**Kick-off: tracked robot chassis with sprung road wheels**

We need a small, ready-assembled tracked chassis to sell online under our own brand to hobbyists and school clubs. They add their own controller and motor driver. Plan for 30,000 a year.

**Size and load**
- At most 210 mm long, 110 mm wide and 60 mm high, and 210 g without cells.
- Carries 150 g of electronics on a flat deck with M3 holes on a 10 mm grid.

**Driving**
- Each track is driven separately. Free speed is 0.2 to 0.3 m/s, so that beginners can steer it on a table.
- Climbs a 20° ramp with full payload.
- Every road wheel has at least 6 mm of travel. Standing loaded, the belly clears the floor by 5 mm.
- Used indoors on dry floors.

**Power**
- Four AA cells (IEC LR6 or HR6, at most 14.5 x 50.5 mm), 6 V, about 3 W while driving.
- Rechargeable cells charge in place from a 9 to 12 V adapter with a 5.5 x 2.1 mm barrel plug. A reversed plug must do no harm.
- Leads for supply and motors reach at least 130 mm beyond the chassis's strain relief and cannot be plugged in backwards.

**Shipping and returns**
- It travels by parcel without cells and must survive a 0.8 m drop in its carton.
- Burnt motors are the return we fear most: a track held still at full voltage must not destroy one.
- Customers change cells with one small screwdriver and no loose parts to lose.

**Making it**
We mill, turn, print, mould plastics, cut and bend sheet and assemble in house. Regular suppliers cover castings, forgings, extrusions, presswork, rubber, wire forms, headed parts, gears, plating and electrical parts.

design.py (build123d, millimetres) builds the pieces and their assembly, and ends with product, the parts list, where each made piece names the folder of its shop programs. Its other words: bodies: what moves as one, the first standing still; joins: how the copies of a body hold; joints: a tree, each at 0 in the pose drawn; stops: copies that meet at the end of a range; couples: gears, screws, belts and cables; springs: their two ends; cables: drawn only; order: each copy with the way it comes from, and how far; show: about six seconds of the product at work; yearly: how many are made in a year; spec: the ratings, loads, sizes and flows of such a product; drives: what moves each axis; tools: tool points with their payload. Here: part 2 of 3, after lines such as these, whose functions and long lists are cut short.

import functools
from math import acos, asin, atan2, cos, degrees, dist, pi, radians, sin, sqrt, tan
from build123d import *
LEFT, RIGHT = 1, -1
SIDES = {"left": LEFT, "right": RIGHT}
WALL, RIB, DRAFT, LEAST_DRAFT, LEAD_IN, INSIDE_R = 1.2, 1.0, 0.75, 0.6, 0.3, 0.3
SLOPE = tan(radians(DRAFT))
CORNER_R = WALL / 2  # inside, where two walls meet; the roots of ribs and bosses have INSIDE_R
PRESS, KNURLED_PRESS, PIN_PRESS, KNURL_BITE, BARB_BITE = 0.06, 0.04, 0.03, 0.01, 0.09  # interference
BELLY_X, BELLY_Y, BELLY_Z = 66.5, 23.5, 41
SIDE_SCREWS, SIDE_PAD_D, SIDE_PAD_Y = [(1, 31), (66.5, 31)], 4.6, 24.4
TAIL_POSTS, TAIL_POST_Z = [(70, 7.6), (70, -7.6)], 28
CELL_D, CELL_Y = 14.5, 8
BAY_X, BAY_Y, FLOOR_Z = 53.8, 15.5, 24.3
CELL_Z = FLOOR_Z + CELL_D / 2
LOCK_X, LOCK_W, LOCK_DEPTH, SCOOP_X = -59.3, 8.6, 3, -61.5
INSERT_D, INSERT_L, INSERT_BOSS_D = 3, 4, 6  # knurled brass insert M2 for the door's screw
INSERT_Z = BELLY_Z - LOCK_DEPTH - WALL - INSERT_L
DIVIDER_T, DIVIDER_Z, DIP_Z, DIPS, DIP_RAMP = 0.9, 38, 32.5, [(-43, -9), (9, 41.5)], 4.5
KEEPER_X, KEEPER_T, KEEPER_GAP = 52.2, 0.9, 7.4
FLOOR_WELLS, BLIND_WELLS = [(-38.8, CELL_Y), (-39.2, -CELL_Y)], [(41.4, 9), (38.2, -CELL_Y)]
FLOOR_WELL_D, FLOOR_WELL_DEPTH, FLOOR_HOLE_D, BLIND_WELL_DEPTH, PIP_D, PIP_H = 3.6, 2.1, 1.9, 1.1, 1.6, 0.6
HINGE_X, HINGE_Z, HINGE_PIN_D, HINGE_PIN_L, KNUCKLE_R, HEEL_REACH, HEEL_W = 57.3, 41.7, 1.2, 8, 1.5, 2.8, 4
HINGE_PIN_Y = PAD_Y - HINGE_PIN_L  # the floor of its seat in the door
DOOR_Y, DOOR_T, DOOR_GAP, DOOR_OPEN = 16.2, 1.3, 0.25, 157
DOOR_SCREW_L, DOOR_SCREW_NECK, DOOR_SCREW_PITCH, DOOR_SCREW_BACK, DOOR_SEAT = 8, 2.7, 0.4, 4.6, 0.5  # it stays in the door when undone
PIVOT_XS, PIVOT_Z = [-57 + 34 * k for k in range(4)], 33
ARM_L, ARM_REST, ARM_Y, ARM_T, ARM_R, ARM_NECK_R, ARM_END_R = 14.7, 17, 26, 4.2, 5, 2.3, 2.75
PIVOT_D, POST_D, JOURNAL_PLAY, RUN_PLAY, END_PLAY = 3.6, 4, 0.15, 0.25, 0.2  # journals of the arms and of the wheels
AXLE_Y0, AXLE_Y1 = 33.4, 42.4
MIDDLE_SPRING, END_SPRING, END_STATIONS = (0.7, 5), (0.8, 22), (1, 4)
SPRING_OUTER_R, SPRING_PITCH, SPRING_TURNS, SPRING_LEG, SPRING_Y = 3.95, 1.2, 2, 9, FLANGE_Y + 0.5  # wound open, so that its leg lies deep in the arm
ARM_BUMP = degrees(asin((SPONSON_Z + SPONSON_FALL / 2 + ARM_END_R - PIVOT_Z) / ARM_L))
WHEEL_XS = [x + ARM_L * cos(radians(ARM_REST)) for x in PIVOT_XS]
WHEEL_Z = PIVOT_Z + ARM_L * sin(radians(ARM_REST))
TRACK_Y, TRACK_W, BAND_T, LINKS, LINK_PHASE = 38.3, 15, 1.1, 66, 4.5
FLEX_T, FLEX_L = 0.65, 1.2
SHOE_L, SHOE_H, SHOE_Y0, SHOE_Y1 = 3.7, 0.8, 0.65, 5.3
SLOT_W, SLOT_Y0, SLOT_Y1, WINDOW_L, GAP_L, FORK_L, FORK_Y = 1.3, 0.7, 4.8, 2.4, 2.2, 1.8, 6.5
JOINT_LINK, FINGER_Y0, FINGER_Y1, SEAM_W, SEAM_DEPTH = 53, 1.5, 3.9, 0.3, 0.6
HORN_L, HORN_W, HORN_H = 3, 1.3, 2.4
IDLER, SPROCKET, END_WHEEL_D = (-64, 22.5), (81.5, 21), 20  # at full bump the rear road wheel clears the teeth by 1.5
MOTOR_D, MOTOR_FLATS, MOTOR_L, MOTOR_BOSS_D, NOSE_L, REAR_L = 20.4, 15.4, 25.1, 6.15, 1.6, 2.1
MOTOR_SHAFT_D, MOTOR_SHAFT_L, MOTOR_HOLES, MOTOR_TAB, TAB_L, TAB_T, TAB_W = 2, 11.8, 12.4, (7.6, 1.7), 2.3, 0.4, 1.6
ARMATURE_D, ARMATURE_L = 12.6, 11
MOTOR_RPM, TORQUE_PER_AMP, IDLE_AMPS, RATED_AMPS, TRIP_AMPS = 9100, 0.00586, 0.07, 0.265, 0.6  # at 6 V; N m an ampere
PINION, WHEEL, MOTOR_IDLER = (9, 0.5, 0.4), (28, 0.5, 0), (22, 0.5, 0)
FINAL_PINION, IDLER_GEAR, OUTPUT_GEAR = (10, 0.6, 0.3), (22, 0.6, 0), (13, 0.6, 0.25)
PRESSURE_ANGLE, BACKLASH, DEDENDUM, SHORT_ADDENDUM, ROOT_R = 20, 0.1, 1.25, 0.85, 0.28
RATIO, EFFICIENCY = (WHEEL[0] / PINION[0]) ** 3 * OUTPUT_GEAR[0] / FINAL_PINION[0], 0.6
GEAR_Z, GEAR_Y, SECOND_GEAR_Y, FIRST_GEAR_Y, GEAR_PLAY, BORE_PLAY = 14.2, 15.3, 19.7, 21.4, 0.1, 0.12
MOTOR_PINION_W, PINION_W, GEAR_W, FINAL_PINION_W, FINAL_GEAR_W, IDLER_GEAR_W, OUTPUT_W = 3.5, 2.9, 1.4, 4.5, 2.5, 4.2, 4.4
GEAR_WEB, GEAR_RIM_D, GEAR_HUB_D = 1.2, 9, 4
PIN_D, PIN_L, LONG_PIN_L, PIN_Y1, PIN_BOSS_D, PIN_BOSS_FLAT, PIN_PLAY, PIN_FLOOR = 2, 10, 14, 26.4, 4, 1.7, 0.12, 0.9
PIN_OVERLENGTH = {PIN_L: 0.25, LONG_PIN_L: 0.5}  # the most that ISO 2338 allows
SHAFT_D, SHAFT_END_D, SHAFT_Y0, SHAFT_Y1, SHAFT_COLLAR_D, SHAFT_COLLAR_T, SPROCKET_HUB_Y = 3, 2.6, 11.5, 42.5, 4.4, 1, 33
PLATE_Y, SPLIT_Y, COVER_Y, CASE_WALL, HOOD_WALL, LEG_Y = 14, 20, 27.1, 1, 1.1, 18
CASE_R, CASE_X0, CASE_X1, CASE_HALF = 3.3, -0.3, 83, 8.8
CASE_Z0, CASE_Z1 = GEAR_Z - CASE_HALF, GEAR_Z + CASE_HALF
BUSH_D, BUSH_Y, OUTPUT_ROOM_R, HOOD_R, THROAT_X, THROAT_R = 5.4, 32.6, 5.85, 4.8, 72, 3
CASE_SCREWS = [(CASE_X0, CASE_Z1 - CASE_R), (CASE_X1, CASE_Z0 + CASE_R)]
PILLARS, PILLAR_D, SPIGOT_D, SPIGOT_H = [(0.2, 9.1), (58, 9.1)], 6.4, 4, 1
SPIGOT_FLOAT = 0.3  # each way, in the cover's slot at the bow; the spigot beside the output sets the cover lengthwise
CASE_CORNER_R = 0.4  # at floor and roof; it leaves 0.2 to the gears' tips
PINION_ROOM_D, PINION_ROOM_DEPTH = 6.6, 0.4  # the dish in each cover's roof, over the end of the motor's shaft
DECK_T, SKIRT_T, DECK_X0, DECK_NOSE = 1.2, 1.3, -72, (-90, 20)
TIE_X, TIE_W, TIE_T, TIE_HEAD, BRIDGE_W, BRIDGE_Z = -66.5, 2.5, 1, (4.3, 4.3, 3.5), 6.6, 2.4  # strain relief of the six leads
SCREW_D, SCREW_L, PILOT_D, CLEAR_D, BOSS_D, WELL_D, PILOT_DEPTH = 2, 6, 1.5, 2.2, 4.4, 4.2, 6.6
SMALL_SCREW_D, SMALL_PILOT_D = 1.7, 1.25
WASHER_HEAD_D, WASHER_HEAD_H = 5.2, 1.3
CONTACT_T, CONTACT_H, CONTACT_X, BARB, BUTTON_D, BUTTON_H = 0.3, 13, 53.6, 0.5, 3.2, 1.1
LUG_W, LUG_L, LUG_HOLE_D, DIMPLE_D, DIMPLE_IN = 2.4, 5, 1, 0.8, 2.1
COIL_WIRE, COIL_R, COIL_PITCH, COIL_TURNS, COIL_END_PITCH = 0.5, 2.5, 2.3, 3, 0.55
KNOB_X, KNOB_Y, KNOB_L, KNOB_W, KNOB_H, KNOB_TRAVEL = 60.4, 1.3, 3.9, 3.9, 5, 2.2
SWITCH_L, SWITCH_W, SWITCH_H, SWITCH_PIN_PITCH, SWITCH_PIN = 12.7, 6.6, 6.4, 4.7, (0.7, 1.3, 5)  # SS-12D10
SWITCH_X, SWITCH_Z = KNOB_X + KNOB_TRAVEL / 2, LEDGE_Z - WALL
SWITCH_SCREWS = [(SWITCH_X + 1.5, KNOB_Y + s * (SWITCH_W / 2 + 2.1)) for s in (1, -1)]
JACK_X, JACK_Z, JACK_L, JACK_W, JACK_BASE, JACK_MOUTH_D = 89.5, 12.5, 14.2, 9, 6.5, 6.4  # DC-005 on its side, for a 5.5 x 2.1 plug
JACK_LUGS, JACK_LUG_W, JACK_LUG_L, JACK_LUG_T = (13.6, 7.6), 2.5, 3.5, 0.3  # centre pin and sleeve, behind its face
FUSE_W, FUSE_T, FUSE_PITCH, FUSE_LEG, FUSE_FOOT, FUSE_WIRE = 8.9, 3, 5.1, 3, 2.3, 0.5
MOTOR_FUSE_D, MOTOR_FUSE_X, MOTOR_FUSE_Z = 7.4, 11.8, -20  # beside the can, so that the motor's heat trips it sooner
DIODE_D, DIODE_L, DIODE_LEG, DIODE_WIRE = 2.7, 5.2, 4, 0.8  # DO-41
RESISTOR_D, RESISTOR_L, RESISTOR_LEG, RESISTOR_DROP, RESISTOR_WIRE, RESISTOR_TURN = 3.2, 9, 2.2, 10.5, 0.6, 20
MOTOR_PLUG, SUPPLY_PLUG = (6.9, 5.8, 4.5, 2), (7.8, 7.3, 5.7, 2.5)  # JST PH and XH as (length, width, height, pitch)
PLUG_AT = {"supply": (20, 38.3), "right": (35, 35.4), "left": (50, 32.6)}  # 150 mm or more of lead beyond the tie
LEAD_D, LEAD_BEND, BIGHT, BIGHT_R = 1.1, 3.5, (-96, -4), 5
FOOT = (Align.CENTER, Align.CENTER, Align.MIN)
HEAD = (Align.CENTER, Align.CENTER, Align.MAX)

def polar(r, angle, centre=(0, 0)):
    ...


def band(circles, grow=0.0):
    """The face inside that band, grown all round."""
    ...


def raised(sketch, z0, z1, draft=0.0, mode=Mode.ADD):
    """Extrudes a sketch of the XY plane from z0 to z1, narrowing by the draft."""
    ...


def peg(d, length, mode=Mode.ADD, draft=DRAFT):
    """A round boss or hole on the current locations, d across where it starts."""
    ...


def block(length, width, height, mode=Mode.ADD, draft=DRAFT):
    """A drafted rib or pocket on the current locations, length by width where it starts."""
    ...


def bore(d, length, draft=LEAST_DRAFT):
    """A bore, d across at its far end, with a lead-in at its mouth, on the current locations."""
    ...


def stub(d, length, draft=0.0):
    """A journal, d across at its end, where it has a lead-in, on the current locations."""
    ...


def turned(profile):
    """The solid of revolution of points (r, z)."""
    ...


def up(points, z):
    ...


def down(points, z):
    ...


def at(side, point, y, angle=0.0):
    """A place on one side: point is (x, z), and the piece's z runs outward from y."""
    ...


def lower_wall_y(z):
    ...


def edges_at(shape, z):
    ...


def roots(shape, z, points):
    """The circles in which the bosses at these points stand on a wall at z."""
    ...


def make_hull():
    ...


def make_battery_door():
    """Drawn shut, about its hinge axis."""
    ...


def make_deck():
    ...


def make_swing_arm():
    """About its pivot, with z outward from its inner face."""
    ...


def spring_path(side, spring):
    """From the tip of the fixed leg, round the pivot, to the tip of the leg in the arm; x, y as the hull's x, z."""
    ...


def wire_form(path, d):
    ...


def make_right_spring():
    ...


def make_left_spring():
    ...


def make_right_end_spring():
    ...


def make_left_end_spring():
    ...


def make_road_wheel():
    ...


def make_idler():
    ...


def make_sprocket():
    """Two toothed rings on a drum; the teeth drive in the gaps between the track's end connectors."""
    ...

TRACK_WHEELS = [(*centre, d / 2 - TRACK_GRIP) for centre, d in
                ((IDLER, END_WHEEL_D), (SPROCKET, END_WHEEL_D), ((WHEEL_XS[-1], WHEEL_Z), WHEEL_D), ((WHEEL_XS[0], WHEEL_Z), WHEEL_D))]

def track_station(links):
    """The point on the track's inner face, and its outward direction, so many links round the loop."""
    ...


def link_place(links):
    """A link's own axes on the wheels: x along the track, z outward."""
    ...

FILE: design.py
def sprocket_angle():
    """Where a tooth stands in a gap of the track."""
    return degrees(min((track_station(k) for k in range(LINKS)), key=lambda station: -station[0][0])[1])


def link_features():
    """A link's two shoes and the gaps beside them; between two links, the slots, the hinge and a guide horn that is forked round it."""
    shoe_w, prong = SHOE_Y1 - SHOE_Y0, (HORN_L - FLEX_L) / 2
    with BuildPart() as shoes:
        with BuildSketch(Plane.XZ.offset(SHOE_Y0), Plane.XZ.offset(-SHOE_Y1)):
            with Locations((0, BAND_T / 2)):
                Trapezoid(SHOE_L + 0.2, BAND_T / 2 + SHOE_H, 80, align=(Align.CENTER, Align.MIN))
        extrude(amount=shoe_w)
    with BuildPart() as horn:
        for z, length in ((BAND_T / 2, prong), (-HORN_H, prong * 0.7)):
            with BuildSketch(Plane.XY.offset(z)):
                with Locations(((HORN_L - length) / 2, 0)):
                    Rectangle(length, HORN_W * length / prong)
        loft(ruled=True)
        mirror(about=Plane.YZ)
    with BuildPart() as gaps:
        with BuildSketch():
            Rectangle(WINDOW_L, 2 * SHOE_Y0)
            with Locations(*[(0, s * (SHOE_Y1 + TRACK_W / 4)) for s in (1, -1)]):
                Rectangle(GAP_L, TRACK_W / 2)
        extrude(amount=2 * BAND_T, both=True)
    with BuildPart() as slots:
        with BuildSketch():
            with Locations(*[(0, s * (SLOT_Y0 + SLOT_Y1) / 2) for s in (1, -1)]):
                SlotOverall(SLOT_Y1 - SLOT_Y0, SLOT_W, rotation=90)
            with Locations(*[(0, s * (FORK_Y + TRACK_W / 4)) for s in (1, -1)]):
                Rectangle(FORK_L, TRACK_W / 2)
        extrude(amount=2 * BAND_T, both=True)
        Box(FLEX_L, TRACK_W, 2 * (BAND_T - FLEX_T))
    return shoes.part, gaps.part, horn.part, slots.part


def joint_seam():
    """The groove across the joint link, which has a finger under each shoe."""
    with BuildPart() as seam:
        with BuildSketch(Plane.XY.offset(BAND_T + SHOE_H)):
            for grow, length, mode in ((SEAM_W / 2, SHOE_L, Mode.ADD), (-SEAM_W / 2, TRACK_W, Mode.SUBTRACT)):
                with Locations((-grow, 0)):
                    Rectangle(length, 2 * TRACK_W, align=(Align.MIN, Align.CENTER), mode=mode)
                with Locations(*[(0, s * (FINGER_Y0 + FINGER_Y1) / 2) for s in (1, -1)]):
                    Rectangle(SHOE_L + SLOT_W + 2 * grow, FINGER_Y1 - FINGER_Y0 + 2 * grow, mode=mode)
        extrude(amount=-SEAM_DEPTH)
    return seam.part


@functools.cache
def make_track():
    """x, y as the hull's x, z, and z across."""
    shoes, gaps, horn, slots = link_features()
    with BuildPart() as track:
        extrude(band(TRACK_WHEELS, BAND_T), amount=TRACK_W / 2, both=True)
        extrude(band(TRACK_WHEELS), amount=TRACK_W / 2, both=True, mode=Mode.SUBTRACT)
        for shift, hollow, solid in ((0, gaps, shoes), (0.5, slots, horn)):
            with Locations(*[link_place(k + shift) for k in range(LINKS)]):
                add(hollow, mode=Mode.SUBTRACT)
                add(solid)
        with Locations(link_place(JOINT_LINK)):
            add(joint_seam(), mode=Mode.SUBTRACT)
    return track.part


# ---------------------------------------------------------------- gearbox

def gear_outline(gear):
    """Involute spur teeth with round roots, the first on +x; those with profile shift have a shortened tip."""
    teeth, module, shift = gear
    alpha, pitch = radians(PRESSURE_ANGLE), module * teeth / 2
    base, tip, root = pitch * cos(alpha), pitch + module * (SHORT_ADDENDUM + shift if shift else 1), pitch - module * (DEDENDUM - shift)
    involute = lambda r: tan(acos(base / r)) - acos(base / r)
    half = lambda r: (module * (pi / 2 + 2 * shift * tan(alpha)) - BACKLASH / 2) / (2 * pitch) + involute(pitch) - involute(r)
    start = max(base, root + ROOT_R)
    radii = (start, (start + tip) / 2, tip)
    with BuildSketch() as sketch:
        with BuildLine():
            for k in range(teeth):
                middle, step = 2 * pi * k / teeth, 2 * pi / teeth
                for s in (-1, 1):
                    ThreePointArc(*[polar(r, middle + s * half(r)) for r in radii])
                ThreePointArc(*[polar(tip, middle + s * half(tip)) for s in (-1, 0, 1)])
                ThreePointArc(polar(start, middle + half(start)), polar(root, middle + step / 2), polar(start, middle + step - half(start)))
        make_face()
    return sketch.sketch


# each piece of the train: the teeth that it drives with, those that it is driven by, and its width
GEARS = {"Output gear": (None, OUTPUT_GEAR, OUTPUT_W), "Idler gear": (IDLER_GEAR, IDLER_GEAR, IDLER_GEAR_W),
         "Final gear": (FINAL_PINION, WHEEL, FINAL_PINION_W + FINAL_GEAR_W), "Compound gear": (PINION, WHEEL, PINION_W + GEAR_W),
         "Motor idler": (MOTOR_IDLER, MOTOR_IDLER, PINION_W + GEAR_W), "Motor pinion": (PINION, None, MOTOR_PINION_W)}


@functools.cache
def train(side):
    """One side's gears from the output back to the motor: (kind, (x, z), y, angle, its turns for one of the gear that it drives).

    The left motor lies ahead of the right one, so its pinion drives through two idlers.
    """
    kinds = [("Idler gear", GEAR_Y), ("Final gear", GEAR_Y), ("Compound gear", SECOND_GEAR_Y), ("Compound gear", FIRST_GEAR_Y)]
    kinds += [("Motor idler", FIRST_GEAR_Y)] * (2 if side == LEFT else 0) + [("Motor pinion", PLATE_Y + MOTOR_SHAFT_L - MOTOR_PINION_W)]
    gears = [("Output gear", SPROCKET, GEAR_Y, 0, None)]
    for kind, y in kinds:
        last, (x0, z0), _, angle, _ = gears[-1]
        (teeth, module, shift), (driven, _, driven_shift) = GEARS[kind][0], GEARS[last][1]
        x = x0 - sqrt((module * ((teeth + driven) / 2 + shift + driven_shift)) ** 2 - (GEAR_Z - z0) ** 2)
        line = degrees(atan2(GEAR_Z - z0, x - x0))
        gears.append((kind, (x, GEAR_Z), y, line + 180 + 180 / teeth - (angle - line) * driven / teeth, -driven / teeth))
    return gears


def motor_at(side):
    return train(side)[-1][1]


def pinned_gears(side):
    """Each gear that runs on a pin: its place, its inner and outer face, and its pin's length."""
    return [(p, y, y + GEARS[kind][2], LONG_PIN_L if y == GEAR_Y else PIN_L) for kind, p, y, _, _ in train(side)[1:-1]]


def pin_foot(length):
    """The floor that a gear pin is pressed to; the longest of its size then ends at PIN_Y1."""
    return PIN_Y1 - length - PIN_OVERLENGTH[length]


@functools.cache
def make_motor_pinion():
    with BuildPart() as gear:
        raised(gear_outline(PINION), 0, MOTOR_PINION_W)
        bore(MOTOR_SHAFT_D - PRESS, MOTOR_PINION_W, 0)
    return gear.part


@functools.cache
def make_motor_idler():
    with BuildPart() as gear:
        peg(GEAR_HUB_D, PINION_W, draft=-DRAFT)
        raised(gear_outline(MOTOR_IDLER), PINION_W, PINION_W + GEAR_W)
        bore(PIN_D + BORE_PLAY, PINION_W + GEAR_W, 0)
    return gear.part


def stepped_gear(pinion, pinion_w, wheel_w):
    with BuildPart() as gear:
        raised(gear_outline(pinion), 0, pinion_w)
        raised(gear_outline(WHEEL), pinion_w, pinion_w + wheel_w)
        bore(PIN_D + BORE_PLAY, pinion_w + wheel_w, 0)
    return gear.part


@functools.cache
def make_compound_gear():
    return stepped_gear(PINION, PINION_W, GEAR_W)


@functools.cache
def make_final_gear():
    return stepped_gear(FINAL_PINION, FINAL_PINION_W, FINAL_GEAR_W)


@functools.cache
def make_idler_gear():
    hub, rim, depth = GEAR_HUB_D / 2, GEAR_RIM_D / 2, IDLER_GEAR_W - GEAR_WEB
    with BuildPart() as gear:
        raised(gear_outline(IDLER_GEAR), 0, IDLER_GEAR_W)
        add(turned([(hub, 0), (rim, 0), (rim - LEAD_IN, depth), (hub + LEAD_IN, depth)]), mode=Mode.SUBTRACT)
        bore(PIN_D + BORE_PLAY, IDLER_GEAR_W, 0)
    return gear.part


@functools.cache
def make_output_gear():
    with BuildPart() as gear:
        raised(gear_outline(OUTPUT_GEAR), 0, OUTPUT_W)
        with down([(0, 0)], OUTPUT_W):
            bore(SHAFT_D - KNURLED_PRESS, OUTPUT_W, 0)
    return gear.part


def shaft_profile():
    """Half section of the output shaft, which is knurled under its gear and its sprocket; the sprocket's end is thinner, so that its knurl passes the bush."""
    r, length, collar = SHAFT_D / 2, SHAFT_Y1 - SHAFT_Y0, GEAR_Y + OUTPUT_W - SHAFT_Y0
    rim, end, step = SHAFT_COLLAR_D / 2, SHAFT_END_D / 2, SPROCKET_HUB_Y - SHAFT_Y0
    return [(0, 0), (r - LEAD_IN, 0), (r, LEAD_IN), (r, collar), (rim - 0.2, collar), (rim, collar + 0.2), (rim, collar + SHAFT_COLLAR_T - 0.2),
            (rim - 0.2, collar + SHAFT_COLLAR_T), (r, collar + SHAFT_COLLAR_T), (r, step - LEAD_IN), (end, step + LEAD_IN / 2),
            (end, length - LEAD_IN), (end - LEAD_IN, length), (0, length)]


@functools.cache
def make_output_shaft():
    with BuildPart() as shaft:
        with BuildSketch(Plane.XZ):
            Polygon(*shaft_profile(), align=None)
        revolve()
    return shaft.part


def case_outline(output_r, grow=0.0):
    """The gear case seen from the side, with a lobe round the output."""
    front, rear = [(*p, CASE_R) for p in CASE_SCREWS]
    return band([(CASE_X0, CASE_Z0 + CASE_R, CASE_R), rear, (*SPROCKET, output_r), (THROAT_X, CASE_Z1 + THROAT_R, -THROAT_R), front], grow)


def tray_outline(grow=0.0):
    return case_outline(OUTPUT_ROOM_R, grow)


def hood_outline(grow=0.0):
    return case_outline(HOOD_R, grow)


def at_case_screws(d, travel=SPIGOT_FLOAT):
    """A round of d at the rear screw, and at the front one a slot that points to it."""
    (x0, z0), (x1, z1) = CASE_SCREWS
    with BuildSketch() as sketch:
        with Locations((x1, z1)):
            Circle(d / 2)
        with Locations((x0, z0)):
            SlotOverall(d + 2 * travel, d, rotation=degrees(atan2(z1 - z0, x1 - x0)))
    return sketch.sketch


def case_hollow(outline, bosses, bottom):
    """The inside of a tray or hood, from the split to its bottom. The screws' bosses blend into its wall, and that into the bottom."""
    with BuildPart() as hollow:
        with BuildSketch() as mouth:
            add(outline)
            add(bosses, mode=Mode.SUBTRACT)
            fillet(mouth.vertices().filter_by(lambda corner: max(outline.wire().distance_to(corner), bosses.distance_to(corner)) < 0.01), CORNER_R)
        raised(mouth.sketch, SPLIT_Y, bottom, LEAST_DRAFT)
        fillet(edges_at(hollow, bottom), CASE_CORNER_R)
    return hollow.part


def pillar_floor(side):
    """Where the coring of a half's pillars ends: under the screw's head, or past its tip."""
    return SPIGOT_H + GEAR_PLAY + WALL if side == RIGHT else PILOT_DEPTH


def case_half(side):
    """x, y as the hull's x, z; z runs outward from the middle. It seats its own motor's nose and the other's rear boss."""
    floor, motor = PLATE_Y + CASE_WALL, motor_at(side)
    with BuildPart() as half:
        raised(tray_outline(), PLATE_Y, SPLIT_Y, LEAST_DRAFT)
        add(case_hollow(tray_outline(-CASE_WALL), at_case_screws(BOSS_D + 0.7, 0), floor), mode=Mode.SUBTRACT)
        # motor seats: ribs on the flats, and a cup
        with down([(motor[0], motor[1] + s * (MOTOR_FLATS / 2 + GEAR_PLAY + RIB / 2)) for s in (1, -1)], PLATE_Y):
            block(MOTOR_D / 2, RIB, 2.5, draft=0)
        with up([motor], PLATE_Y):
            bore(MOTOR_BOSS_D + GEAR_PLAY, WALL, 0)
        with up([motor_at(-side)], MOTOR_L - PLATE_Y):
            peg(MOTOR_BOSS_D + 2 * RIB, 2 * PLATE_Y - MOTOR_L, draft=0)
            bore(MOTOR_BOSS_D + GEAR_PLAY, 2 * PLATE_Y - MOTOR_L, 0)
        # press seats of the gear pins; those of the long pins run on into bosses behind the plate, chamfered to clear the deck's wells
        for point, inner, _, length in pinned_gears(side):
            with down([point], inner - GEAR_PLAY):
                peg(PIN_BOSS_D, inner - GEAR_PLAY - floor, draft=-LEAST_DRAFT)
            if length == LONG_PIN_L:
                with down([point], PLATE_Y):
                    peg(BOSS_D, PLATE_Y - pin_foot(length) + PIN_FLOOR)
                chamfer(half.edges(Select.LAST).filter_by(GeomType.CIRCLE).sort_by(Axis.Z)[0], 2 * LEAD_IN)
            with down([point], inner - GEAR_PLAY):
                bore(PIN_D - PIN_PRESS, inner - GEAR_PLAY - pin_foot(length), 0)
        # the output shaft's inner bearing, open at its end
        with down([SPROCKET], PLATE_Y):
            peg(BUSH_D, PLATE_Y - SHAFT_Y0)
        with down([SPROCKET], GEAR_Y - GEAR_PLAY):
            peg(BUSH_D, GEAR_Y - GEAR_PLAY - floor, draft=0)
            bore(SHAFT_D + BORE_PLAY, GEAR_Y - SHAFT_Y0)
        # the cover's screws go into bosses at opposite corners, whose spigots locate it
        with up(CASE_SCREWS, SPLIT_Y):
            stub(SPIGOT_D, SPIGOT_H)
        with down(CASE_SCREWS, SPLIT_Y + SPIGOT_H):
            bore(PILOT_D, SPLIT_Y + SPIGOT_H - floor)
        # pillars that meet the other half's
        with up(PILLARS, 0):
            peg(PILLAR_D - 0.3, PLATE_Y, draft=-DRAFT)
        fillet(roots(half, PLATE_Y, PILLARS) + roots(half, floor, [p for p, inner, _, _ in pinned_gears(side) if inner > floor + RIB]), INSIDE_R)
        with up(PILLARS, pillar_floor(side)):
            peg(WELL_D - 0.1, floor - pillar_floor(side), Mode.SUBTRACT, -DRAFT)
        if side == RIGHT:
            with up(PILLARS, 0):
                peg(SPIGOT_D + GEAR_PLAY, SPIGOT_H + GEAR_PLAY, Mode.SUBTRACT, 0)
                peg(CLEAR_D, pillar_floor(side), Mode.SUBTRACT, 0)
        else:
            with down(PILLARS, 0):
                stub(SPIGOT_D, SPIGOT_H + GEAR_PLAY)
            with up(PILLARS, -SPIGOT_H - GEAR_PLAY):
                bore(PILOT_D, pillar_floor(side) + SPIGOT_H + GEAR_PLAY)
            mirror(about=Plane.XY, mode=Mode.REPLACE)
    return half.part


def gear_cover(side):
    roof, leg_top = COVER_Y - CASE_WALL, lower_wall_y(SIDE_SCREWS[0][1]) - WALL - 0.03
    with BuildPart() as cover:
        with BuildSketch(Plane.XY.offset(SPLIT_Y)):
            add(tray_outline())
            for x, z in SIDE_SCREWS:
                add(band([(max(x, CASE_X0 + CASE_R), CASE_Z1 - CASE_R, 1.6 * CASE_R), (x, z, BOSS_D / 2)]))
        extrude(amount=CASE_WALL)
        raised(hood_outline(HOOD_WALL - CASE_WALL), SPLIT_Y, COVER_Y, LEAST_DRAFT)
        add(case_hollow(hood_outline(-CASE_WALL), at_case_screws(WELL_D + 2 * RIB + 0.1), roof), mode=Mode.SUBTRACT)
        # legs for the screws through the hull's wall
        with up(SIDE_SCREWS, SPLIT_Y + CASE_WALL):
            peg(BOSS_D - 0.1, leg_top - SPLIT_Y - CASE_WALL)
        with down(SIDE_SCREWS, SPLIT_Y):
            peg(BOSS_D - 0.1, SPLIT_Y - LEG_Y)
        with down(SIDE_SCREWS, leg_top):
            bore(PILOT_D, leg_top - LEG_Y)
        # blind seats back the pins' outer ends, with room for the scatter of their places; a flat on two of the bosses clears the next wheel
        seat_end = PIN_Y1 + END_PLAY
        for point, _, outer, _ in pinned_gears(side):
            with up([point], outer + END_PLAY):
                peg(PIN_BOSS_D, roof - outer - END_PLAY, draft=-LEAST_DRAFT)
            with up([point], COVER_Y):
                peg(PIN_BOSS_D, seat_end + PIN_FLOOR - COVER_Y, draft=0)
            with up([point], outer + END_PLAY):
                bore(PIN_D + PIN_PLAY, seat_end - outer - END_PLAY)
        fillet(roots(cover, roof, [p for p, _, outer, _ in pinned_gears(side) if outer < roof - RIB]), INSIDE_R)
        for (x, z), _, outer, _ in pinned_gears(side)[1:3]:
            with up([(x - PIN_BOSS_FLAT - RIB / 2, z)], outer):
                block(RIB, PIN_BOSS_D, min(GEAR_W + 2 * LEAD_IN, roof - outer), Mode.SUBTRACT, 0)
        # the roof is dished over the motor's pinion, whose shaft scatters in length and floats
        for y, d, mode in ((COVER_Y, PINION_ROOM_D + CASE_WALL, Mode.ADD), (roof, PINION_ROOM_D, Mode.SUBTRACT)):
            with up([motor_at(side)], y):
                Cone(d / 2 + PINION_ROOM_DEPTH, d / 2, PINION_ROOM_DEPTH, align=FOOT, mode=mode)
        # the output shaft's bush; the shaft's collar bears on its end, and clears the hood by 1.6
        thrust = GEAR_Y + OUTPUT_W + SHAFT_COLLAR_T + END_PLAY
        with up([SPROCKET], COVER_Y):
            peg(BUSH_D, BUSH_Y - COVER_Y, draft=LEAST_DRAFT)
        with up([SPROCKET], thrust):
            peg(BUSH_D, roof - thrust, draft=-LEAST_DRAFT)
            bore(SHAFT_D + BORE_PLAY, BUSH_Y - thrust)
        fillet(roots(cover, roof, [SPROCKET]) + roots(cover, COVER_Y, [SPROCKET]), INSIDE_R)
        # wells for its own screws, each with a socket for the case's spigot; those at the bow are slots, which take up the two mouldings' unequal shrinkage
        raised(at_case_screws(SPIGOT_D + GEAR_PLAY), SPLIT_Y, SPLIT_Y + SPIGOT_H, mode=Mode.SUBTRACT)
        raised(at_case_screws(SPIGOT_D + GEAR_PLAY + 1.4 * LEAD_IN), SPLIT_Y, SPLIT_Y + 2 * LEAD_IN, 35, Mode.SUBTRACT)
        raised(at_case_screws(CLEAR_D), SPLIT_Y, COVER_Y, mode=Mode.SUBTRACT)
        raised(at_case_screws(WELL_D), COVER_Y, SPLIT_Y + SPIGOT_H + WALL, LEAST_DRAFT, Mode.SUBTRACT)
        if side == LEFT:
            mirror(about=Plane.XY, mode=Mode.REPLACE)
    return cover.part


@functools.cache
def make_left_case_half():
    return case_half(LEFT)


@functools.cache
def make_right_case_half():
    return case_half(RIGHT)


@functools.cache
def make_left_gear_cover():
    return gear_cover(LEFT)


@functools.cache
def make_right_gear_cover():
    return gear_cover(RIGHT)


# ---------------------------------------------------------------- contacts

def contact_outline(half_width, lug):
    """Corners (x, y, radius) of a contact plate about the cells' axis; +y is the bay's mouth, and barbs bite its slot."""
    low, high, side = FLOOR_Z - CELL_Z, FLOOR_Z - CELL_Z + CONTACT_H, half_width - BARB
    right = [(LUG_W / 2, low - LUG_L, 0.8), (LUG_W / 2, low, 0.2)] if lug else []
    right += [(side, low, 0.8), (side, -3, 0), (half_width, -1, 0), (half_width, 1, 0), (side, 1, 0), (side, high, 2)]
    return right + [(-x, y, r) for x, y, r in reversed(right)]


RIB_SWELL = (DIVIDER_Z - CELL_Z) * tan(radians(LEAST_DRAFT))  # of divider and keepers, at the cells' axis
DIMPLE_H = round(CONTACT_X - CONTACT_T - (KEEPER_X + KEEPER_T / 2 + RIB_SWELL) + BARB_BITE, 2)
CHANNEL_Y0 = DIVIDER_T / 2 + RIB_SWELL
CHANNEL_Y1 = BAY_Y - (BELLY_Z - CELL_Z) * SLOPE
SINGLE_HALF, BRIDGE_HALF = (CHANNEL_Y1 - CHANNEL_Y0) / 2 + BARB_BITE, CHANNEL_Y1 + BARB_BITE
SINGLE_Y = (CHANNEL_Y0 + CHANNEL_Y1) / 2
LUG_HOLE_Y = FLOOR_Z - CELL_Z - LUG_L + LUG_W / 2


def contact_forms(half_width, button):
    """Embossings (x, top diameter, height): two dimples that wedge the plate behind its keepers, and the plus button."""
    dimples = [(s * (half_width - DIMPLE_IN), DIMPLE_D, DIMPLE_H) for s in (1, -1)]
    return dimples if button is None else dimples + [(button, BUTTON_D, BUTTON_H)]


def contact_plate(half_width, lug, button):
    corners = contact_outline(half_width, lug)
    with BuildPart() as plate:
        with BuildSketch() as blank:
            Polygon(*[c[:2] for c in corners], align=None)
            for x, y, r in corners:
                if r:
                    fillet(blank.vertices().sort_by_distance((x, y, 0))[0], r)
            if lug:
                with Locations((0, LUG_HOLE_Y)):
                    Circle(LUG_HOLE_D / 2, mode=Mode.SUBTRACT)
        extrude(amount=CONTACT_T)
        for x, d, h in contact_forms(half_width, button):
            for z, mode in ((CONTACT_T, Mode.ADD), (0, Mode.SUBTRACT)):
                with up([(x, 0)], z):
                    Cone(d / 2 + h, d / 2, h, align=FOOT, mode=mode)
    return plate.part


BRIDGE_CONTACT, PLUS_CONTACT, MINUS_CONTACT = (BRIDGE_HALF, False, -CELL_Y), (SINGLE_HALF, True, 0), (SINGLE_HALF, True, None)


@functools.cache
def make_bridge_contact():
    return contact_plate(*BRIDGE_CONTACT)


@functools.cache
def make_plus_contact():
    return contact_plate(*PLUS_CONTACT)


@functools.cache
def make_minus_contact():
    return contact_plate(*MINUS_CONTACT)


COIL_RUNS = [(1, COIL_END_PITCH), (COIL_TURNS, COIL_PITCH), (1, COIL_END_PITCH)]


@functools.cache
def make_contact_coil():
    """Open turns between two closed ones, standing on z = 0."""
    z = COIL_WIRE / 2
    with BuildPart() as coil:
        with BuildLine() as wire:
            for turns, pitch in COIL_RUNS:
                Helix(pitch, turns * pitch, COIL_R, center=(0, 0, z))
                z += turns * pitch
        with BuildSketch(Plane(wire.line @ 0, z_dir=wire.line % 0)):
            Circle(COIL_WIRE / 2)
        sweep(is_frenet=True)
    return coil.part


# ---------------------------------------------------------------- bought parts

RESISTOR_END = (0, -RESISTOR_L - 2 * RESISTOR_LEG, -RESISTOR_DROP)
MOTOR_TABS, TAB_Z = [(s * MOTOR_TAB[0], s * MOTOR_TAB[1]) for s in (1, -1)], -MOTOR_L - TAB_L / 2


def make_motor():
    with BuildPart() as motor:
        with BuildSketch():
            Circle(MOTOR_D / 2)
            Rectangle(MOTOR_D + 1, MOTOR_FLATS, mode=Mode.INTERSECT)
        extrude(amount=-MOTOR_L)
        fillet(motor.faces().sort_by(Axis.Z)[-1].edges(), 0.8)
        with up([(0, 0)], -MOTOR_L - REAR_L):
            peg(MOTOR_BOSS_D, REAR_L + MOTOR_L + NOSE_L, draft=0)
        with down(MOTOR_TABS, -MOTOR_L):
            block(TAB_T, TAB_W, TAB_L, draft=0)
        with down([(s * MOTOR_HOLES / 2, 0) for s in (1, -1)], 0):
            peg(2, 1.5, Mode.SUBTRACT, 0)
        with down([(0, 0)], NOSE_L):
            peg(MOTOR_SHAFT_D + 0.04, MOTOR_L + NOSE_L + REAR_L, Mode.SUBTRACT, 0)
        with down([(0, 0)], -2):
            peg(ARMATURE_D + 0.8, MOTOR_L - 4, Mode.SUBTRACT, 0)
    return motor.part


def make_motor_rotor():
    """Shaft, armature and commutator; the shaft's rear end lies open, for the anvil."""
    with BuildPart() as rotor:
        with up([(0, 0)], -MOTOR_L - REAR_L):
            stub(MOTOR_SHAFT_D, MOTOR_L + REAR_L + MOTOR_SHAFT_L)
        with down([(0, 0)], -2.1):
            peg(4, MOTOR_L - 4.2, draft=0)
        with down([(0, 0)], -5):
            peg(ARMATURE_D, ARMATURE_L, draft=0)
    return rotor.part


def make_capacitor():
    """A ceramic bead behind the motor, its legs on the two tabs."""
    z, disc = TAB_Z, (0, -5.9)
    with BuildPart() as capacitor:
        with up([disc], z - 1):
            peg(3.3, 2, draft=0)
        fillet(capacitor.edges().filter_by(GeomType.CIRCLE), 0.7)
        for x, y in MOTOR_TABS:
            with BuildLine() as leg:
                FilletPolyline((x * 0.15, disc[1], z), (x, disc[1], z), (x, y - TAB_W / 2, z), radius=1.5)
            add(wire_form(leg.wire(), 0.5))
    return capacitor.part


def make_switch():
    with BuildPart() as switch:
        Box(SWITCH_L, SWITCH_W, SWITCH_H, align=HEAD)
        Box(KNOB_L + KNOB_TRAVEL, KNOB_W + 0.1, 2, align=HEAD, mode=Mode.SUBTRACT)
        with down([(k * SWITCH_PIN_PITCH, 0) for k in (-1, 0, 1)], -SWITCH_H):
            block(*SWITCH_PIN, draft=0)
    return switch.part


def make_switch_slider():
    with BuildPart() as slider:
        with up([(0, 0)], -1.95):
            block(KNOB_L, KNOB_W, KNOB_H + 1.95, draft=0)
        with Locations(*[(k * KNOB_L / 4, 0, KNOB_H) for k in (-1, 0, 1)]):
            Box(0.4, KNOB_W, 0.4, rotation=(0, 45, 0), mode=Mode.SUBTRACT)
    return slider.part


def make_socket():
    """Its mouth at z = 0, its base with the solder lugs toward -y."""
    with BuildPart() as socket:
        with Locations((0, -JACK_BASE, 0)):
            Box(JACK_W, JACK_BASE + JACK_W / 2, JACK_L, align=(Align.CENTER, Align.MIN, Align.MAX))
        with down([(0, 0)], 0):
            peg(JACK_MOUTH_D - 0.1, JACK_L - 4, Mode.SUBTRACT, 0)
        with up([(0, 0)], 4 - JACK_L):
            stub(2, JACK_L - 5.5)
        with Locations(*[(0, -JACK_BASE - JACK_LUG_L / 2, -back) for back in JACK_LUGS]):
            Box(JACK_LUG_W, JACK_LUG_L, JACK_LUG_T)
    return socket.part


def make_fuse():
    """Its legs point to -x and are bent to -y; the upper one laps across the plus contact's lug."""
    with BuildPart() as fuse:
        with BuildSketch(Plane.XZ):
            with Locations((FUSE_LEG + FUSE_W / 2, -FUSE_PITCH / 2)):
                RectangleRounded(FUSE_W, FUSE_W, 1.8)
        extrude(amount=FUSE_T / 2, both=True)
        for z in (0, -FUSE_PITCH):
            with BuildLine() as leg:
                FilletPolyline((FUSE_LEG + 1, 0, z), (0, 0, z), (0, -FUSE_FOOT, z), radius=1)
            add(wire_form(leg.wire(), FUSE_WIRE))
    return fuse.part

def make_motor_fuse():
    """In its motor's axes: one leg is bent over to the tab, and the other takes the red lead."""
    x, y = MOTOR_TABS[0]
    with BuildPart() as fuse:
        with BuildSketch(Plane.YZ.offset(MOTOR_FUSE_X)):
            with Locations((y + FUSE_PITCH / 2, MOTOR_FUSE_Z)):
                Circle(MOTOR_FUSE_D / 2)
        extrude(amount=FUSE_T / 2, both=True)
        with BuildLine() as leg:
            FilletPolyline((MOTOR_FUSE_X, y, MOTOR_FUSE_Z), (MOTOR_FUSE_X, y, TAB_Z), (x + TAB_T / 2, y, TAB_Z), radius=1)
        add(wire_form(leg.wire(), FUSE_WIRE))
        with down([(MOTOR_FUSE_X, y + FUSE_PITCH)], MOTOR_FUSE_Z):
            peg(FUSE_WIRE, MOTOR_FUSE_Z - TAB_Z, draft=0)
    return fuse.part


def make_diode():
    """Standing on its anode's lead."""
    with BuildPart() as diode:
        peg(DIODE_WIRE, DIODE_L + 2 * DIODE_LEG, draft=0)
        with up([(0, 0)], DIODE_LEG):
            peg(DIODE_D, DIODE_L, draft=0)
    return diode.part


def make_resistor():
    """One lead hangs down from the origin and is bent to -y."""
    with BuildPart() as resistor:
        with BuildSketch(Plane.XZ.offset(RESISTOR_LEG)):
            with Locations((0, -RESISTOR_DROP)):
                Circle(RESISTOR_D / 2)
        extrude(amount=RESISTOR_L)
        fillet(resistor.edges().filter_by(GeomType.CIRCLE), 0.8)
        with BuildLine() as leads:
            FilletPolyline((0, 0, 0), (0, 0, -RESISTOR_DROP), RESISTOR_END, radius=1)
        add(wire_form(leads.wire(), RESISTOR_WIRE))
    return resistor.part


def make_cable_tie():
    """Drawn tight round the bridge and the leads, its tail cut off."""
    height = BRIDGE_Z + LEAD_D - DECK_T
    with BuildPart() as tie:
        with BuildSketch(Plane.YZ):
            with Locations((0, DECK_T + height / 2)):
                RectangleRounded(BRIDGE_W + 2 * TIE_T, height + 2 * TIE_T, TIE_T)
                Rectangle(BRIDGE_W, height, mode=Mode.SUBTRACT)
        extrude(amount=TIE_W / 2, both=True)
        with up([(0, 0)], DECK_T + height):
            Box(*TIE_HEAD, align=FOOT)
    return tie.part


def make_plug(length, width, height, pitch):
    """Lying on z = 0, its leads toward -x, its key on top."""
    with BuildPart() as plug:
        Box(length, width, height - 0.8, align=(Align.MIN, Align.CENTER, Align.MIN))
        Box(length, pitch, height, align=(Align.MIN, Align.CENTER, Align.MIN))
        with Locations(*[(length, s * pitch / 2, height / 3) for s in (1, -1)]):
            Box(length, 0.9, 0.9, mode=Mode.SUBTRACT)
    return plug.part


def cross_recess(top, size):
    with down([(0, 0)], top):
        block(size, size / 4, size / 2.6, Mode.SUBTRACT, 8)
        block(size / 4, size, size / 2.6, Mode.SUBTRACT, 8)


def shank(d, length):
    return [(0, -length), (0.1 * d, -length), (d / 2, 0.8 * d - length), (d / 2, 0)]


def make_tapping_screw(d, length):
    with BuildPart() as screw:
        add(turned([*shank(d, length), (0.95 * d, 0), (0.95 * d, 0.48 * d), (0.65 * d, 0.83 * d), (0, 0.83 * d)]))
        cross_recess(0.83 * d, d)
    return screw.part


def make_washer_head_screw(d):
    with BuildPart() as screw:
        add(turned([*shank(d, SCREW_L), (WASHER_HEAD_D / 2, 0), (WASHER_HEAD_D / 2, 0.4), (1.9, 0.5), (1.3, WASHER_HEAD_H), (0, WASHER_HEAD_H)]))
        cross_recess(WASHER_HEAD_H, d)
    return screw.part


def make_door_screw():
    """Its neck turns freely in the door once its thread has passed into the insert."""
    with BuildPart() as screw:
        add(turned([(0, -DOOR_SCREW_L), (0.75, -DOOR_SCREW_L), (1, 0.3 - DOOR_SCREW_L), (1, -DOOR_SCREW_NECK), (0.75, -DOOR_SCREW_NECK),
                    (0.75, 0), (1.9, 0), (1.9, 0.9), (1.3, 1.5), (0, 1.5)]))
        cross_recess(1.5, SCREW_D)
    return screw.part


def make_insert():
    with BuildPart() as insert:
        with BuildSketch():
            Circle(INSERT_D / 2)
            Circle(SCREW_D / 2, mode=Mode.SUBTRACT)
        extrude(amount=-INSERT_L)
    return insert.part


def make_pin(d, length):
    with BuildPart() as pin:
        peg(d, length, draft=0)
        chamfer(pin.edges().filter_by(GeomType.CIRCLE), d / 10)
    return pin.part


# ---------------------------------------------------------------- assembly

BOTH = list(SIDES.values())
DOOR_PLACE = Pos(HINGE_X, 0, HINGE_Z) * Rot(0, DOOR_OPEN, 0)
DOOR_SCREW_PLACE = DOOR_PLACE * Pos(LOCK_X - HINGE_X, 0, BELLY_Z - HINGE_Z - DOOR_SEAT + DOOR_SCREW_BACK)
SIDE_PLANE = Plane.XZ.location
BOW_CONTACT = Plane((-CONTACT_X, 0, CELL_Z), x_dir=(0, 1, 0), z_dir=(1, 0, 0)).location
TAIL_CONTACT = {s: Plane((CONTACT_X, s * SINGLE_Y, CELL_Z), x_dir=(0, -1, 0), z_dir=(-1, 0, 0)).location for s in BOTH}
LUG_Z = CELL_Z + LUG_HOLE_Y
FUSE_AT = (CONTACT_X + FUSE_WIRE / 2, SINGLE_Y - LUG_W / 2 + FUSE_FOOT, LUG_Z)
MOTOR_PLACE = {s: at(s, motor_at(s), PLATE_Y, 180 * (s == LEFT)) for s in BOTH}
SWITCH_PIN_Z = SWITCH_Z - SWITCH_H - SWITCH_PIN[2]
RESISTOR_PLACE = Pos(SWITCH_X - SWITCH_PIN_PITCH + (SWITCH_PIN[0] + RESISTOR_WIRE) / 2, KNOB_Y, SWITCH_PIN_Z + 2) * Rot(0, 0, RESISTOR_TURN)
DIODE_AT = (JACK_X - JACK_LUGS[0] - (JACK_LUG_T + DIODE_WIRE) / 2, DIODE_WIRE / 2 - JACK_BASE - JACK_LUG_L, JACK_Z - JACK_LUG_W / 2)
END_XS = [PIVOT_XS[k - 1] for k in END_STATIONS]
MIDDLE_XS = [x for x in PIVOT_XS if x not in END_XS]


def gear_places(kind):
    return [at(s, p, y, angle) for s in BOTH for name, p, y, angle, _ in train(s) if name == kind]


if __name__ == "__main__":
    screw, washer_head, pivot_screw = make_tapping_screw(SCREW_D, SCREW_L), make_washer_head_screw(SCREW_D), make_washer_head_screw(SMALL_SCREW_D)
    long_screw, small_screw = make_tapping_screw(SCREW_D, 8), make_tapping_screw(SMALL_SCREW_D, SCREW_L)
    gear_pin, long_pin, hinge_pin = make_pin(PIN_D, PIN_L), make_pin(PIN_D, LONG_PIN_L), make_pin(HINGE_PIN_D, HINGE_PIN_L)
    motor, rotor, capacitor, motor_fuse, plug = make_motor(), make_motor_rotor(), make_capacitor(), make_motor_fuse(), make_plug(*MOTOR_PLUG)
    assembly = Compound(children=[
        Location() * make_hull(),  # Hull-1
        Location() * make_deck(),  # Deck-1
        DOOR_PLACE * make_battery_door(),  # Battery door-1
        *[at(s, (HINGE_X, HINGE_Z), HINGE_PIN_Y) * hinge_pin for s in BOTH],  # Hinge pin
        DOOR_SCREW_PLACE * make_door_screw(),  # Door screw-1
        Location((LOCK_X, 0, INSERT_Z), (180, 0, 0)) * make_insert(),  # Door insert-1
        *[at(s, (x, PIVOT_Z), ARM_Y, ARM_REST) * make_swing_arm() for s in BOTH for x in PIVOT_XS],  # Swing arm
        *[Pos(x, SPRING_Y, PIVOT_Z) * SIDE_PLANE * make_left_spring() for x in MIDDLE_XS],  # Left spring
        *[Pos(x, SPRING_Y, PIVOT_Z) * SIDE_PLANE * make_left_end_spring() for x in END_XS],  # Left end spring
        *[Pos(x, -SPRING_Y, PIVOT_Z) * SIDE_PLANE * make_right_spring() for x in MIDDLE_XS],  # Right spring
        *[Pos(x, -SPRING_Y, PIVOT_Z) * SIDE_PLANE * make_right_end_spring() for x in END_XS],  # Right end spring
        *[at(s, (x, PIVOT_Z), ARM_Y + ARM_T + END_PLAY) * pivot_screw for s in BOTH for x in PIVOT_XS],  # Pivot screw
        *[at(s, (x, WHEEL_Z), TRACK_Y) * make_road_wheel() for s in BOTH for x in WHEEL_XS],  # Road wheel
        *[at(s, (x, WHEEL_Z), AXLE_Y1) * washer_head for s in BOTH for x in WHEEL_XS],  # Wheel screw
        *[at(s, IDLER, TRACK_Y) * make_idler() for s in BOTH],  # Idler
        *[at(s, IDLER, AXLE_Y1) * washer_head for s in BOTH],  # Idler screw
        *[at(s, SPROCKET, TRACK_Y, sprocket_angle()) * make_sprocket() for s in BOTH],  # Sprocket
        *[Pos(0, s * TRACK_Y, 0) * SIDE_PLANE * make_track() for s in BOTH],  # Track
        SIDE_PLANE * make_left_case_half(),  # Left case half-1
        SIDE_PLANE * make_right_case_half(),  # Right case half-1
        SIDE_PLANE * make_left_gear_cover(),  # Left gear cover-1
        SIDE_PLANE * make_right_gear_cover(),  # Right gear cover-1
        *[MOTOR_PLACE[s] * motor for s in BOTH],  # Motor
        *[MOTOR_PLACE[s] * rotor for s in BOTH],  # Motor rotor
        *[MOTOR_PLACE[s] * capacitor for s in BOTH],  # Capacitor
        *[MOTOR_PLACE[s] * motor_fuse for s in BOTH],  # Motor fuse
        *[place * make_motor_pinion() for place in gear_places("Motor pinion")],  # Motor pinion
        *[place * make_motor_idler() for place in gear_places("Motor idler")],  # Motor idler
        *[place * make_compound_gear() for place in gear_places("Compound gear")],  # Compound gear
        *[place * make_final_gear() for place in gear_places("Final gear")],  # Final gear
        *[place * make_idler_gear() for place in gear_places("Idler gear")],  # Idler gear
        *[place * make_output_gear() for place in gear_places("Output gear")],  # Output gear
        *[at(s, SPROCKET, SHAFT_Y0) * make_output_shaft() for s in BOTH],  # Output shaft
        *[at(s, p, pin_foot(PIN_L)) * gear_pin for s in BOTH for p, _, _, length in pinned_gears(s) if length == PIN_L],  # Gear pin
        *[at(s, p, pin_foot(LONG_PIN_L)) * long_pin for s in BOTH for p, _, _, length in pinned_gears(s) if length == LONG_PIN_L],  # Long gear pin
        *[at(RIGHT, p, pillar_floor(RIGHT)) * long_screw for p in PILLARS],  # Case screw
        *[at(s, p, SPLIT_Y + SPIGOT_H + WALL) * screw for s in BOTH for p in CASE_SCREWS],  # Cover screw
        *[at(s, p, SIDE_PAD_Y) * screw for s in BOTH for p in SIDE_SCREWS],  # Side screw
        *[Pos(x, y, FLOOR_Z - FLOOR_WELL_DEPTH) * small_screw for x, y in FLOOR_WELLS],  # Bay screw
        *[Location((x, y, TAIL_POST_Z - WALL), (180, 0, 0)) * screw for x, y in TAIL_POSTS],  # Deck screw
        BOW_CONTACT * make_bridge_contact(),  # Bridge contact-1
        TAIL_CONTACT[LEFT] * make_plus_contact(),  # Plus contact-1
        TAIL_CONTACT[RIGHT] * make_minus_contact(),  # Minus contact-1
        BOW_CONTACT * Pos(CELL_Y, 0, CONTACT_T) * make_contact_coil(),  # Contact coil-1
        TAIL_CONTACT[RIGHT] * Pos(0, 0, CONTACT_T) * make_contact_coil(),  # Contact coil-2
        Pos(SWITCH_X, KNOB_Y, SWITCH_Z) * make_switch(),  # Switch-1
        Pos(KNOB_X, KNOB_Y, SWITCH_Z) * make_switch_slider(),  # Switch slider-1
        *[Location((x, y, SWITCH_Z - SWITCH_H), (180, 0, 0)) * washer_head for x, y in SWITCH_SCREWS],  # Switch screw
        Location((JACK_X, 0, JACK_Z), (0, 90, 0)) * make_socket(),  # Charging socket-1
        Pos(*FUSE_AT) * make_fuse(),  # Fuse-1
        Pos(*DIODE_AT) * make_diode(),  # Charging diode-1
        RESISTOR_PLACE * make_resistor(),  # Charging resistor-1
        Pos(TIE_X, 0, 0) * make_cable_tie(),  # Cable tie-1
        *[Pos(*PLUG_AT[word]) * plug for word in SIDES],  # Motor plug
        Pos(*PLUG_AT["supply"]) * make_plug(*SUPPLY_PLUG),  # Supply plug-1
    ])


# ---------------------------------------------------------------- product

def made(name, material, finish, **more):
    return {name: {"folder": name.lower().replace(" ", "_"), "material": material, "finish": finish, **more}}


GREY, DARK, WHITE = "#77797a plastic", "#4c4d50 plastic", "white plastic"
WASHER_HEAD = {"bought": "washer-head tapping screw PWA 2x6", "material": "steel", "finish": "zinc steel", "grams": 0.25,
               "threads": [{"male": True, "d": SCREW_D, "pitch": -0.9, "from": [0, 0, 0], "to": [0, 0, -SCREW_L]}]}
MOTOR = "DC motor 130 size with knurled shaft, 3 to 8 V, 6 V 9100 rpm, 1 A stalled"
SWITCH = "slide switch SS-12D10, SPDT 3 A"

pieces = {
    **made("Hull", "ABS", GREY), **made("Deck", "ABS", GREY), **made("Battery door", "ABS", GREY),
    **made("Swing arm", "ABS", DARK), **made("Road wheel", "ABS", DARK), **made("Idler", "ABS", DARK), **made("Sprocket", "ABS", DARK),
    **made("Track", "TPE", "#7b7d7b plastic"),
    **made("Left spring", "stainless spring steel 301", "stainless steel", flexible=True),
    **made("Right spring", "stainless spring steel 301", "stainless steel", flexible=True),
    **made("Left end spring", "stainless spring steel 301", "stainless steel", flexible=True),
    **made("Right end spring", "stainless spring steel 301", "stainless steel", flexible=True),
    **made("Left case half", "ABS", "black plastic"), **made("Right case half", "ABS", "black plastic"),
    **made("Left gear cover", "ABS", "black plastic"), **made("Right gear cover", "ABS", "black plastic"),
    **made("Motor pinion", "acetal (POM)", WHITE), **made("Compound gear", "acetal (POM)", WHITE),
    **made("Motor idler", "acetal (POM)", WHITE), **made("Final gear", "acetal (POM)", WHITE),
    **made("Idler gear", "acetal (POM)", WHITE), **made("Output gear", "acetal (POM)", WHITE),
    **made("Output shaft", "cold-heading steel C10C", "nickel"),
    **made("Bridge contact", "brass C260", "nickel"), **made("Plus contact", "brass C260", "nickel"), **made("Minus contact", "brass C260", "nickel"),
    **made("Contact coil", "spring steel", "nickel", flexible=True),
    "Motor": {"bought": MOTOR, "material": "steel", "finish": "zinc steel", "grams": 12},
    "Motor rotor": {"bought": MOTOR, "material": "steel", "finish": "steel", "grams": 5.5},
    "Capacitor": {"bought": "multilayer ceramic capacitor 100 nF 50 V, radial", "material": "ceramic", "finish": "#c8802c plastic", "grams": 0.15},
    "Switch": {"bought": SWITCH, "material": "steel", "finish": "zinc steel", "grams": 1.3},
    "Switch slider": {"bought": SWITCH, "material": "PA6", "finish": "#fa5523 plastic", "grams": 0.1},
    "Charging socket": {"bought": "DC barrel socket DC-005, 5.5 x 2.1, 12 V 2 A", "material": "PBT-GF30", "finish": "black plastic", "grams": 1.4},
    "Fuse": {"bought": "resettable PTC fuse, 1.35 A hold, 2.7 A trip, 30 V, radial", "material": "HDPE", "finish": "#d8b030 plastic", "grams": 0.35},
    "Motor fuse": {"bought": "resettable PTC fuse, 0.3 A hold, 0.6 A trip, 60 V, radial", "material": "HDPE", "finish": "#d8b030 plastic", "grams": 0.25},
    "Charging diode": {"bought": "rectifier diode 1N4001, 50 V 1 A", "material": "bakelite", "finish": "black plastic", "grams": 0.2},
    "Charging resistor": {"bought": "flameproof metal-oxide resistor 47 ohm 1 W", "material": "ceramic", "finish": "#8a97a0 plastic", "grams": 0.3},
    "Cable tie": {"bought": "cable tie 2.5 x 100", "material": "PA6", "finish": "black plastic", "grams": 0.12},
    "Motor plug": {"bought": "JST PH keyed plug, 2 poles, 2 A", "material": "PA6", "finish": WHITE, "grams": 0.2},
    "Supply plug": {"bought": "JST XH keyed plug, 2 poles, 3 A", "material": "PA6", "finish": WHITE, "grams": 0.3},
    "Gear pin": {"bought": "ISO2338 2x10"}, "Long gear pin": {"bought": "ISO2338 2x14"},
    "Hinge pin": {"bought": "knurled hinge pin 1.2 x 8", "material": "steel", "finish": "nickel", "grams": 0.07},
    "Pivot screw": {"bought": "washer-head tapping screw PWA 1.7x6", "material": "steel", "finish": "zinc steel", "grams": 0.22,
                    "threads": [{"male": True, "d": SMALL_SCREW_D, "pitch": -0.7, "from": [0, 0, 0], "to": [0, 0, -SCREW_L]}]},
    **{name: WASHER_HEAD for name in ("Wheel screw", "Idler screw", "Switch screw")},
    **{name: {"bought": "TAPPING 2x6", "finish": "blackened steel"} for name in ("Cover screw", "Side screw", "Deck screw")},
    "Door screw": {"bought": "captive thread-forming screw M2x8 with a waisted shank", "material": "steel", "finish": "zinc steel", "grams": 0.2,
                   "threads": [{"male": True, "d": SCREW_D, "pitch": -DOOR_SCREW_PITCH, "from": [0, 0, -DOOR_SCREW_NECK], "to": [0, 0, -DOOR_SCREW_L]}]},
    "Door insert": {"bought": "INSERT M2x4"},
    "Case screw": {"bought": "TAPPING 2x8"}, "Bay screw": {"bought": "TAPPING 1.7x6", "finish": "blackened steel"},
}


ACROSS, BOWWARD, TAILWARD, BELLYWARD, DECKWARD = [0, 1, 0], [-1, 0, 0], [1, 0, 0], [0, 0, 1], [0, 0, -1]
ARM_SWING = round(ARM_REST - ARM_BUMP, 1)  # 7 mm at the wheel
SCREW_TURN = round(360 * DOOR_SCREW_BACK / DOOR_SCREW_PITCH)
bodies, joints, couples, stops, springs, drives = {"hull": []}, [], [], [], [], []
joins = [["Hinge pin-1", "Battery door-1", "press"], ["Hinge pin-2", "Battery door-1", "press"],
         ["Door insert-1", "Hull-1", "press"],  # its knurl is melted in with a hot tip
         ["Contact coil-1", "Bridge contact-1", "solder"], ["Contact coil-2", "Minus contact-1", "solder"],
         ["Fuse-1", "Plus contact-1", "solder"], ["Cable tie-1", "Deck-1", "tie"],
         ["Charging diode-1", "Charging socket-1", "solder"], ["Charging resistor-1", "Switch-1", "solder"],
         *[[f"{name} contact-1", "Hull-1", "press"] for name in ("Bridge", "Plus", "Minus")]]  # by their barbs
benched, gearing, running_gear, counts = [], [], [], {}


def next_copy(piece):
    counts[piece] = counts.get(piece, 0) + 1
    return f"{piece}-{counts[piece]}"


def hinge(name, copies, point, y, on="hull", **more):
    bodies[name] = copies
    joints.append({"name": name, "type": "hinge", "on": on, "moves": name, "at": [point[0], y, point[1]], "axis": ACROSS, **more})


def put(copies, way, travel=30):
    return {"put": copies, "from": way, "travel": travel}


for n, (word, s) in enumerate(SIDES.items(), 1):
    outside, sprocket, Word = [0, s, 0], f"{word} sprocket", word.capitalize()
    belt = lambda joint, copy: {"follows": joint, "drive": sprocket, "between": [copy, f"Sprocket-{n}"], "belt": f"Track-{n}"}

    # the train, from the sprocket back to the motor
    hinge(sprocket, [f"Sprocket-{n}", f"Output shaft-{n}", f"Output gear-{n}"], SPROCKET, s * TRACK_Y)
    joins += [[f"Output shaft-{n}", f"{hub}-{n}", "press"] for hub in ("Output gear", "Sprocket")]
    joins += [[f"Motor pinion-{n}", f"Motor rotor-{n}", "press"], *[[f"{part}-{n}", f"Motor-{n}", "solder"] for part in ("Capacitor", "Motor fuse")]]
    joint, copy, gears = sprocket, f"Output gear-{n}", []
    for k, (kind, point, y, _, ratio) in enumerate(train(s)[1:], 1):
        gear, name = next_copy(kind), f"{word} motor" if kind == "Motor pinion" else f"{word} gear {k}"
        hinge(name, [gear] + [f"Motor rotor-{n}"] * (kind == "Motor pinion"), point, s * (y + GEARS[kind][2] / 2))
        couples.append({"follows": name, "drive": joint, "ratio": ratio, "between": [gear, copy]})
        joint, copy = name, gear
        gears.append(gear)
    pins = [next_copy("Gear pin" if length == PIN_L else "Long gear pin") for *_, length in pinned_gears(s)]
    joins += [[pin, f"{Word} case half-1", "press"] for pin in pins]
    # rated at the motor's best efficiency, peak at its fuse's trip current, both through the greased train; the speed is that without load
    torque = lambda amps: round(TORQUE_PER_AMP * (amps - IDLE_AMPS) * RATIO * EFFICIENCY, 3)
    drives.append({"joint": sprocket, "by": [f"Motor-{n}", f"Motor rotor-{n}"], "rated": torque(RATED_AMPS), "peak": torque(TRIP_AMPS),
                   "speed": round(MOTOR_RPM * 6 / RATIO), "brake": False})
    # pins, teeth and bushes are greased before the cover goes on
    gearing += [put([f"@{word} output"], outside), *[put([gear], outside) for gear in gears[:-1]],
                put([f"{Word} gear cover-1"], outside), put([next_copy("Cover screw") for _ in CASE_SCREWS], outside)]
    # an anvil backs the motor's shaft for its pinion, and the plate for its pins
    benched += [{"group": f"{word} motor", "steps": [{"put": [f"Motor-{n}", f"Motor rotor-{n}"]}, put([f"Motor pinion-{n}"], outside),
                                                     put([f"Capacitor-{n}"], [0, -s, 0]), put([f"Motor fuse-{n}"], [-s, 0, 0])]},
                {"group": f"{word} output", "steps": [{"put": [f"Output shaft-{n}"]}, put([f"Output gear-{n}"], [0, -s, 0])]},
                {"group": f"{word} half", "steps": [{"put": [f"{Word} case half-1"]}, put(pins, outside)]}]

    # idler, arms and road wheels
    hinge(f"{word} idler", [f"Idler-{n}"], IDLER, s * TRACK_Y)
    couples.append(belt(f"{word} idler", f"Idler-{n}"))
    stations = []
    for k, (pivot, axle) in enumerate(zip(PIVOT_XS, WHEEL_XS), 1):
        arm, wheel = f"{word} arm {k}", f"{word} wheel {k}"
        kind, spring = (f"{Word} end spring", END_SPRING) if k in END_STATIONS else (f"{Word} spring", MIDDLE_SPRING)
        station = [next_copy(piece) for piece in (kind, "Swing arm", "Pivot screw", "Road wheel", "Wheel screw")]
        hinge(arm, [station[1], station[4]], (pivot, PIVOT_Z), s * (ARM_Y + ARM_T / 2), range=[0, ARM_SWING])
        hinge(wheel, [station[3]], (axle, WHEEL_Z), s * TRACK_Y, on=arm)
        couples.append(belt(wheel, station[3]))
        stops += [{"joint": arm, "at": end, "between": [station[1], "Hull-1"]} for end in (0, ARM_SWING)]
        fixed_tip, moving_tip = [[pivot + tip.X, s * SPRING_Y - tip.Z, PIVOT_Z + tip.Y] for tip in spring_path(s, spring).positions([0, 1])]
        springs.append({"copy": station[0], "from": ["hull", fixed_tip], "to": [arm, moving_tip]})
        # the spring is wound into the open side of the arm and hooked behind the catch, so that the arm goes straight on
        benched.append({"group": arm, "steps": [{"put": [station[1]]}, put([station[0]], [0, -s, 0])]})
        stations.append(station)
    running_gear += [put([next_copy("Side screw") for _ in SIDE_SCREWS], outside),
                     *[put([f"@{word} arm {k}"], outside) for k in range(1, len(stations) + 1)],
                     *[put(list(same), outside) for same in list(zip(*stations))[2:]],
                     put([f"Idler-{n}"], outside), put([f"Idler screw-{n}"], outside),
                     {"put": [f"Track-{n}"], "in_place": "wound"}]  # worked over the wheels, with the end arms pushed home

hinge("door", ["Battery door-1", "Hinge pin-1", "Hinge pin-2"], (HINGE_X, HINGE_Z), 0, range=[-DOOR_OPEN, 0], holds_by="hand")
stops += [{"joint": "door", "at": end, "between": ["Battery door-1", "Hull-1"]} for end in (-DOOR_OPEN, 0)]
door_normal = [sin(radians(DOOR_OPEN)), 0, cos(radians(DOOR_OPEN))]
bodies.update({"door screw": ["Door screw-1"], "slider": ["Switch slider-1"]})
joints += [{"name": "door screw", "type": "screw", "on": "door", "moves": "door screw", "at": list(DOOR_SCREW_PLACE.position),
            "axis": [-v for v in door_normal], "pitch": DOOR_SCREW_PITCH, "range": [0, SCREW_TURN], "after": {"door": -DOOR_OPEN}},
           {"name": "switch", "type": "slide", "on": "hull", "moves": "slider", "at": [KNOB_X, KNOB_Y, SWITCH_Z], "axis": TAILWARD,
            "range": [0, KNOB_TRAVEL], "holds_by": ["Switch-1", "Switch slider-1"]}]
stops += [{"joint": "switch", "at": end, "between": ["Switch slider-1", "Switch-1"]} for end in (0, KNOB_TRAVEL)]
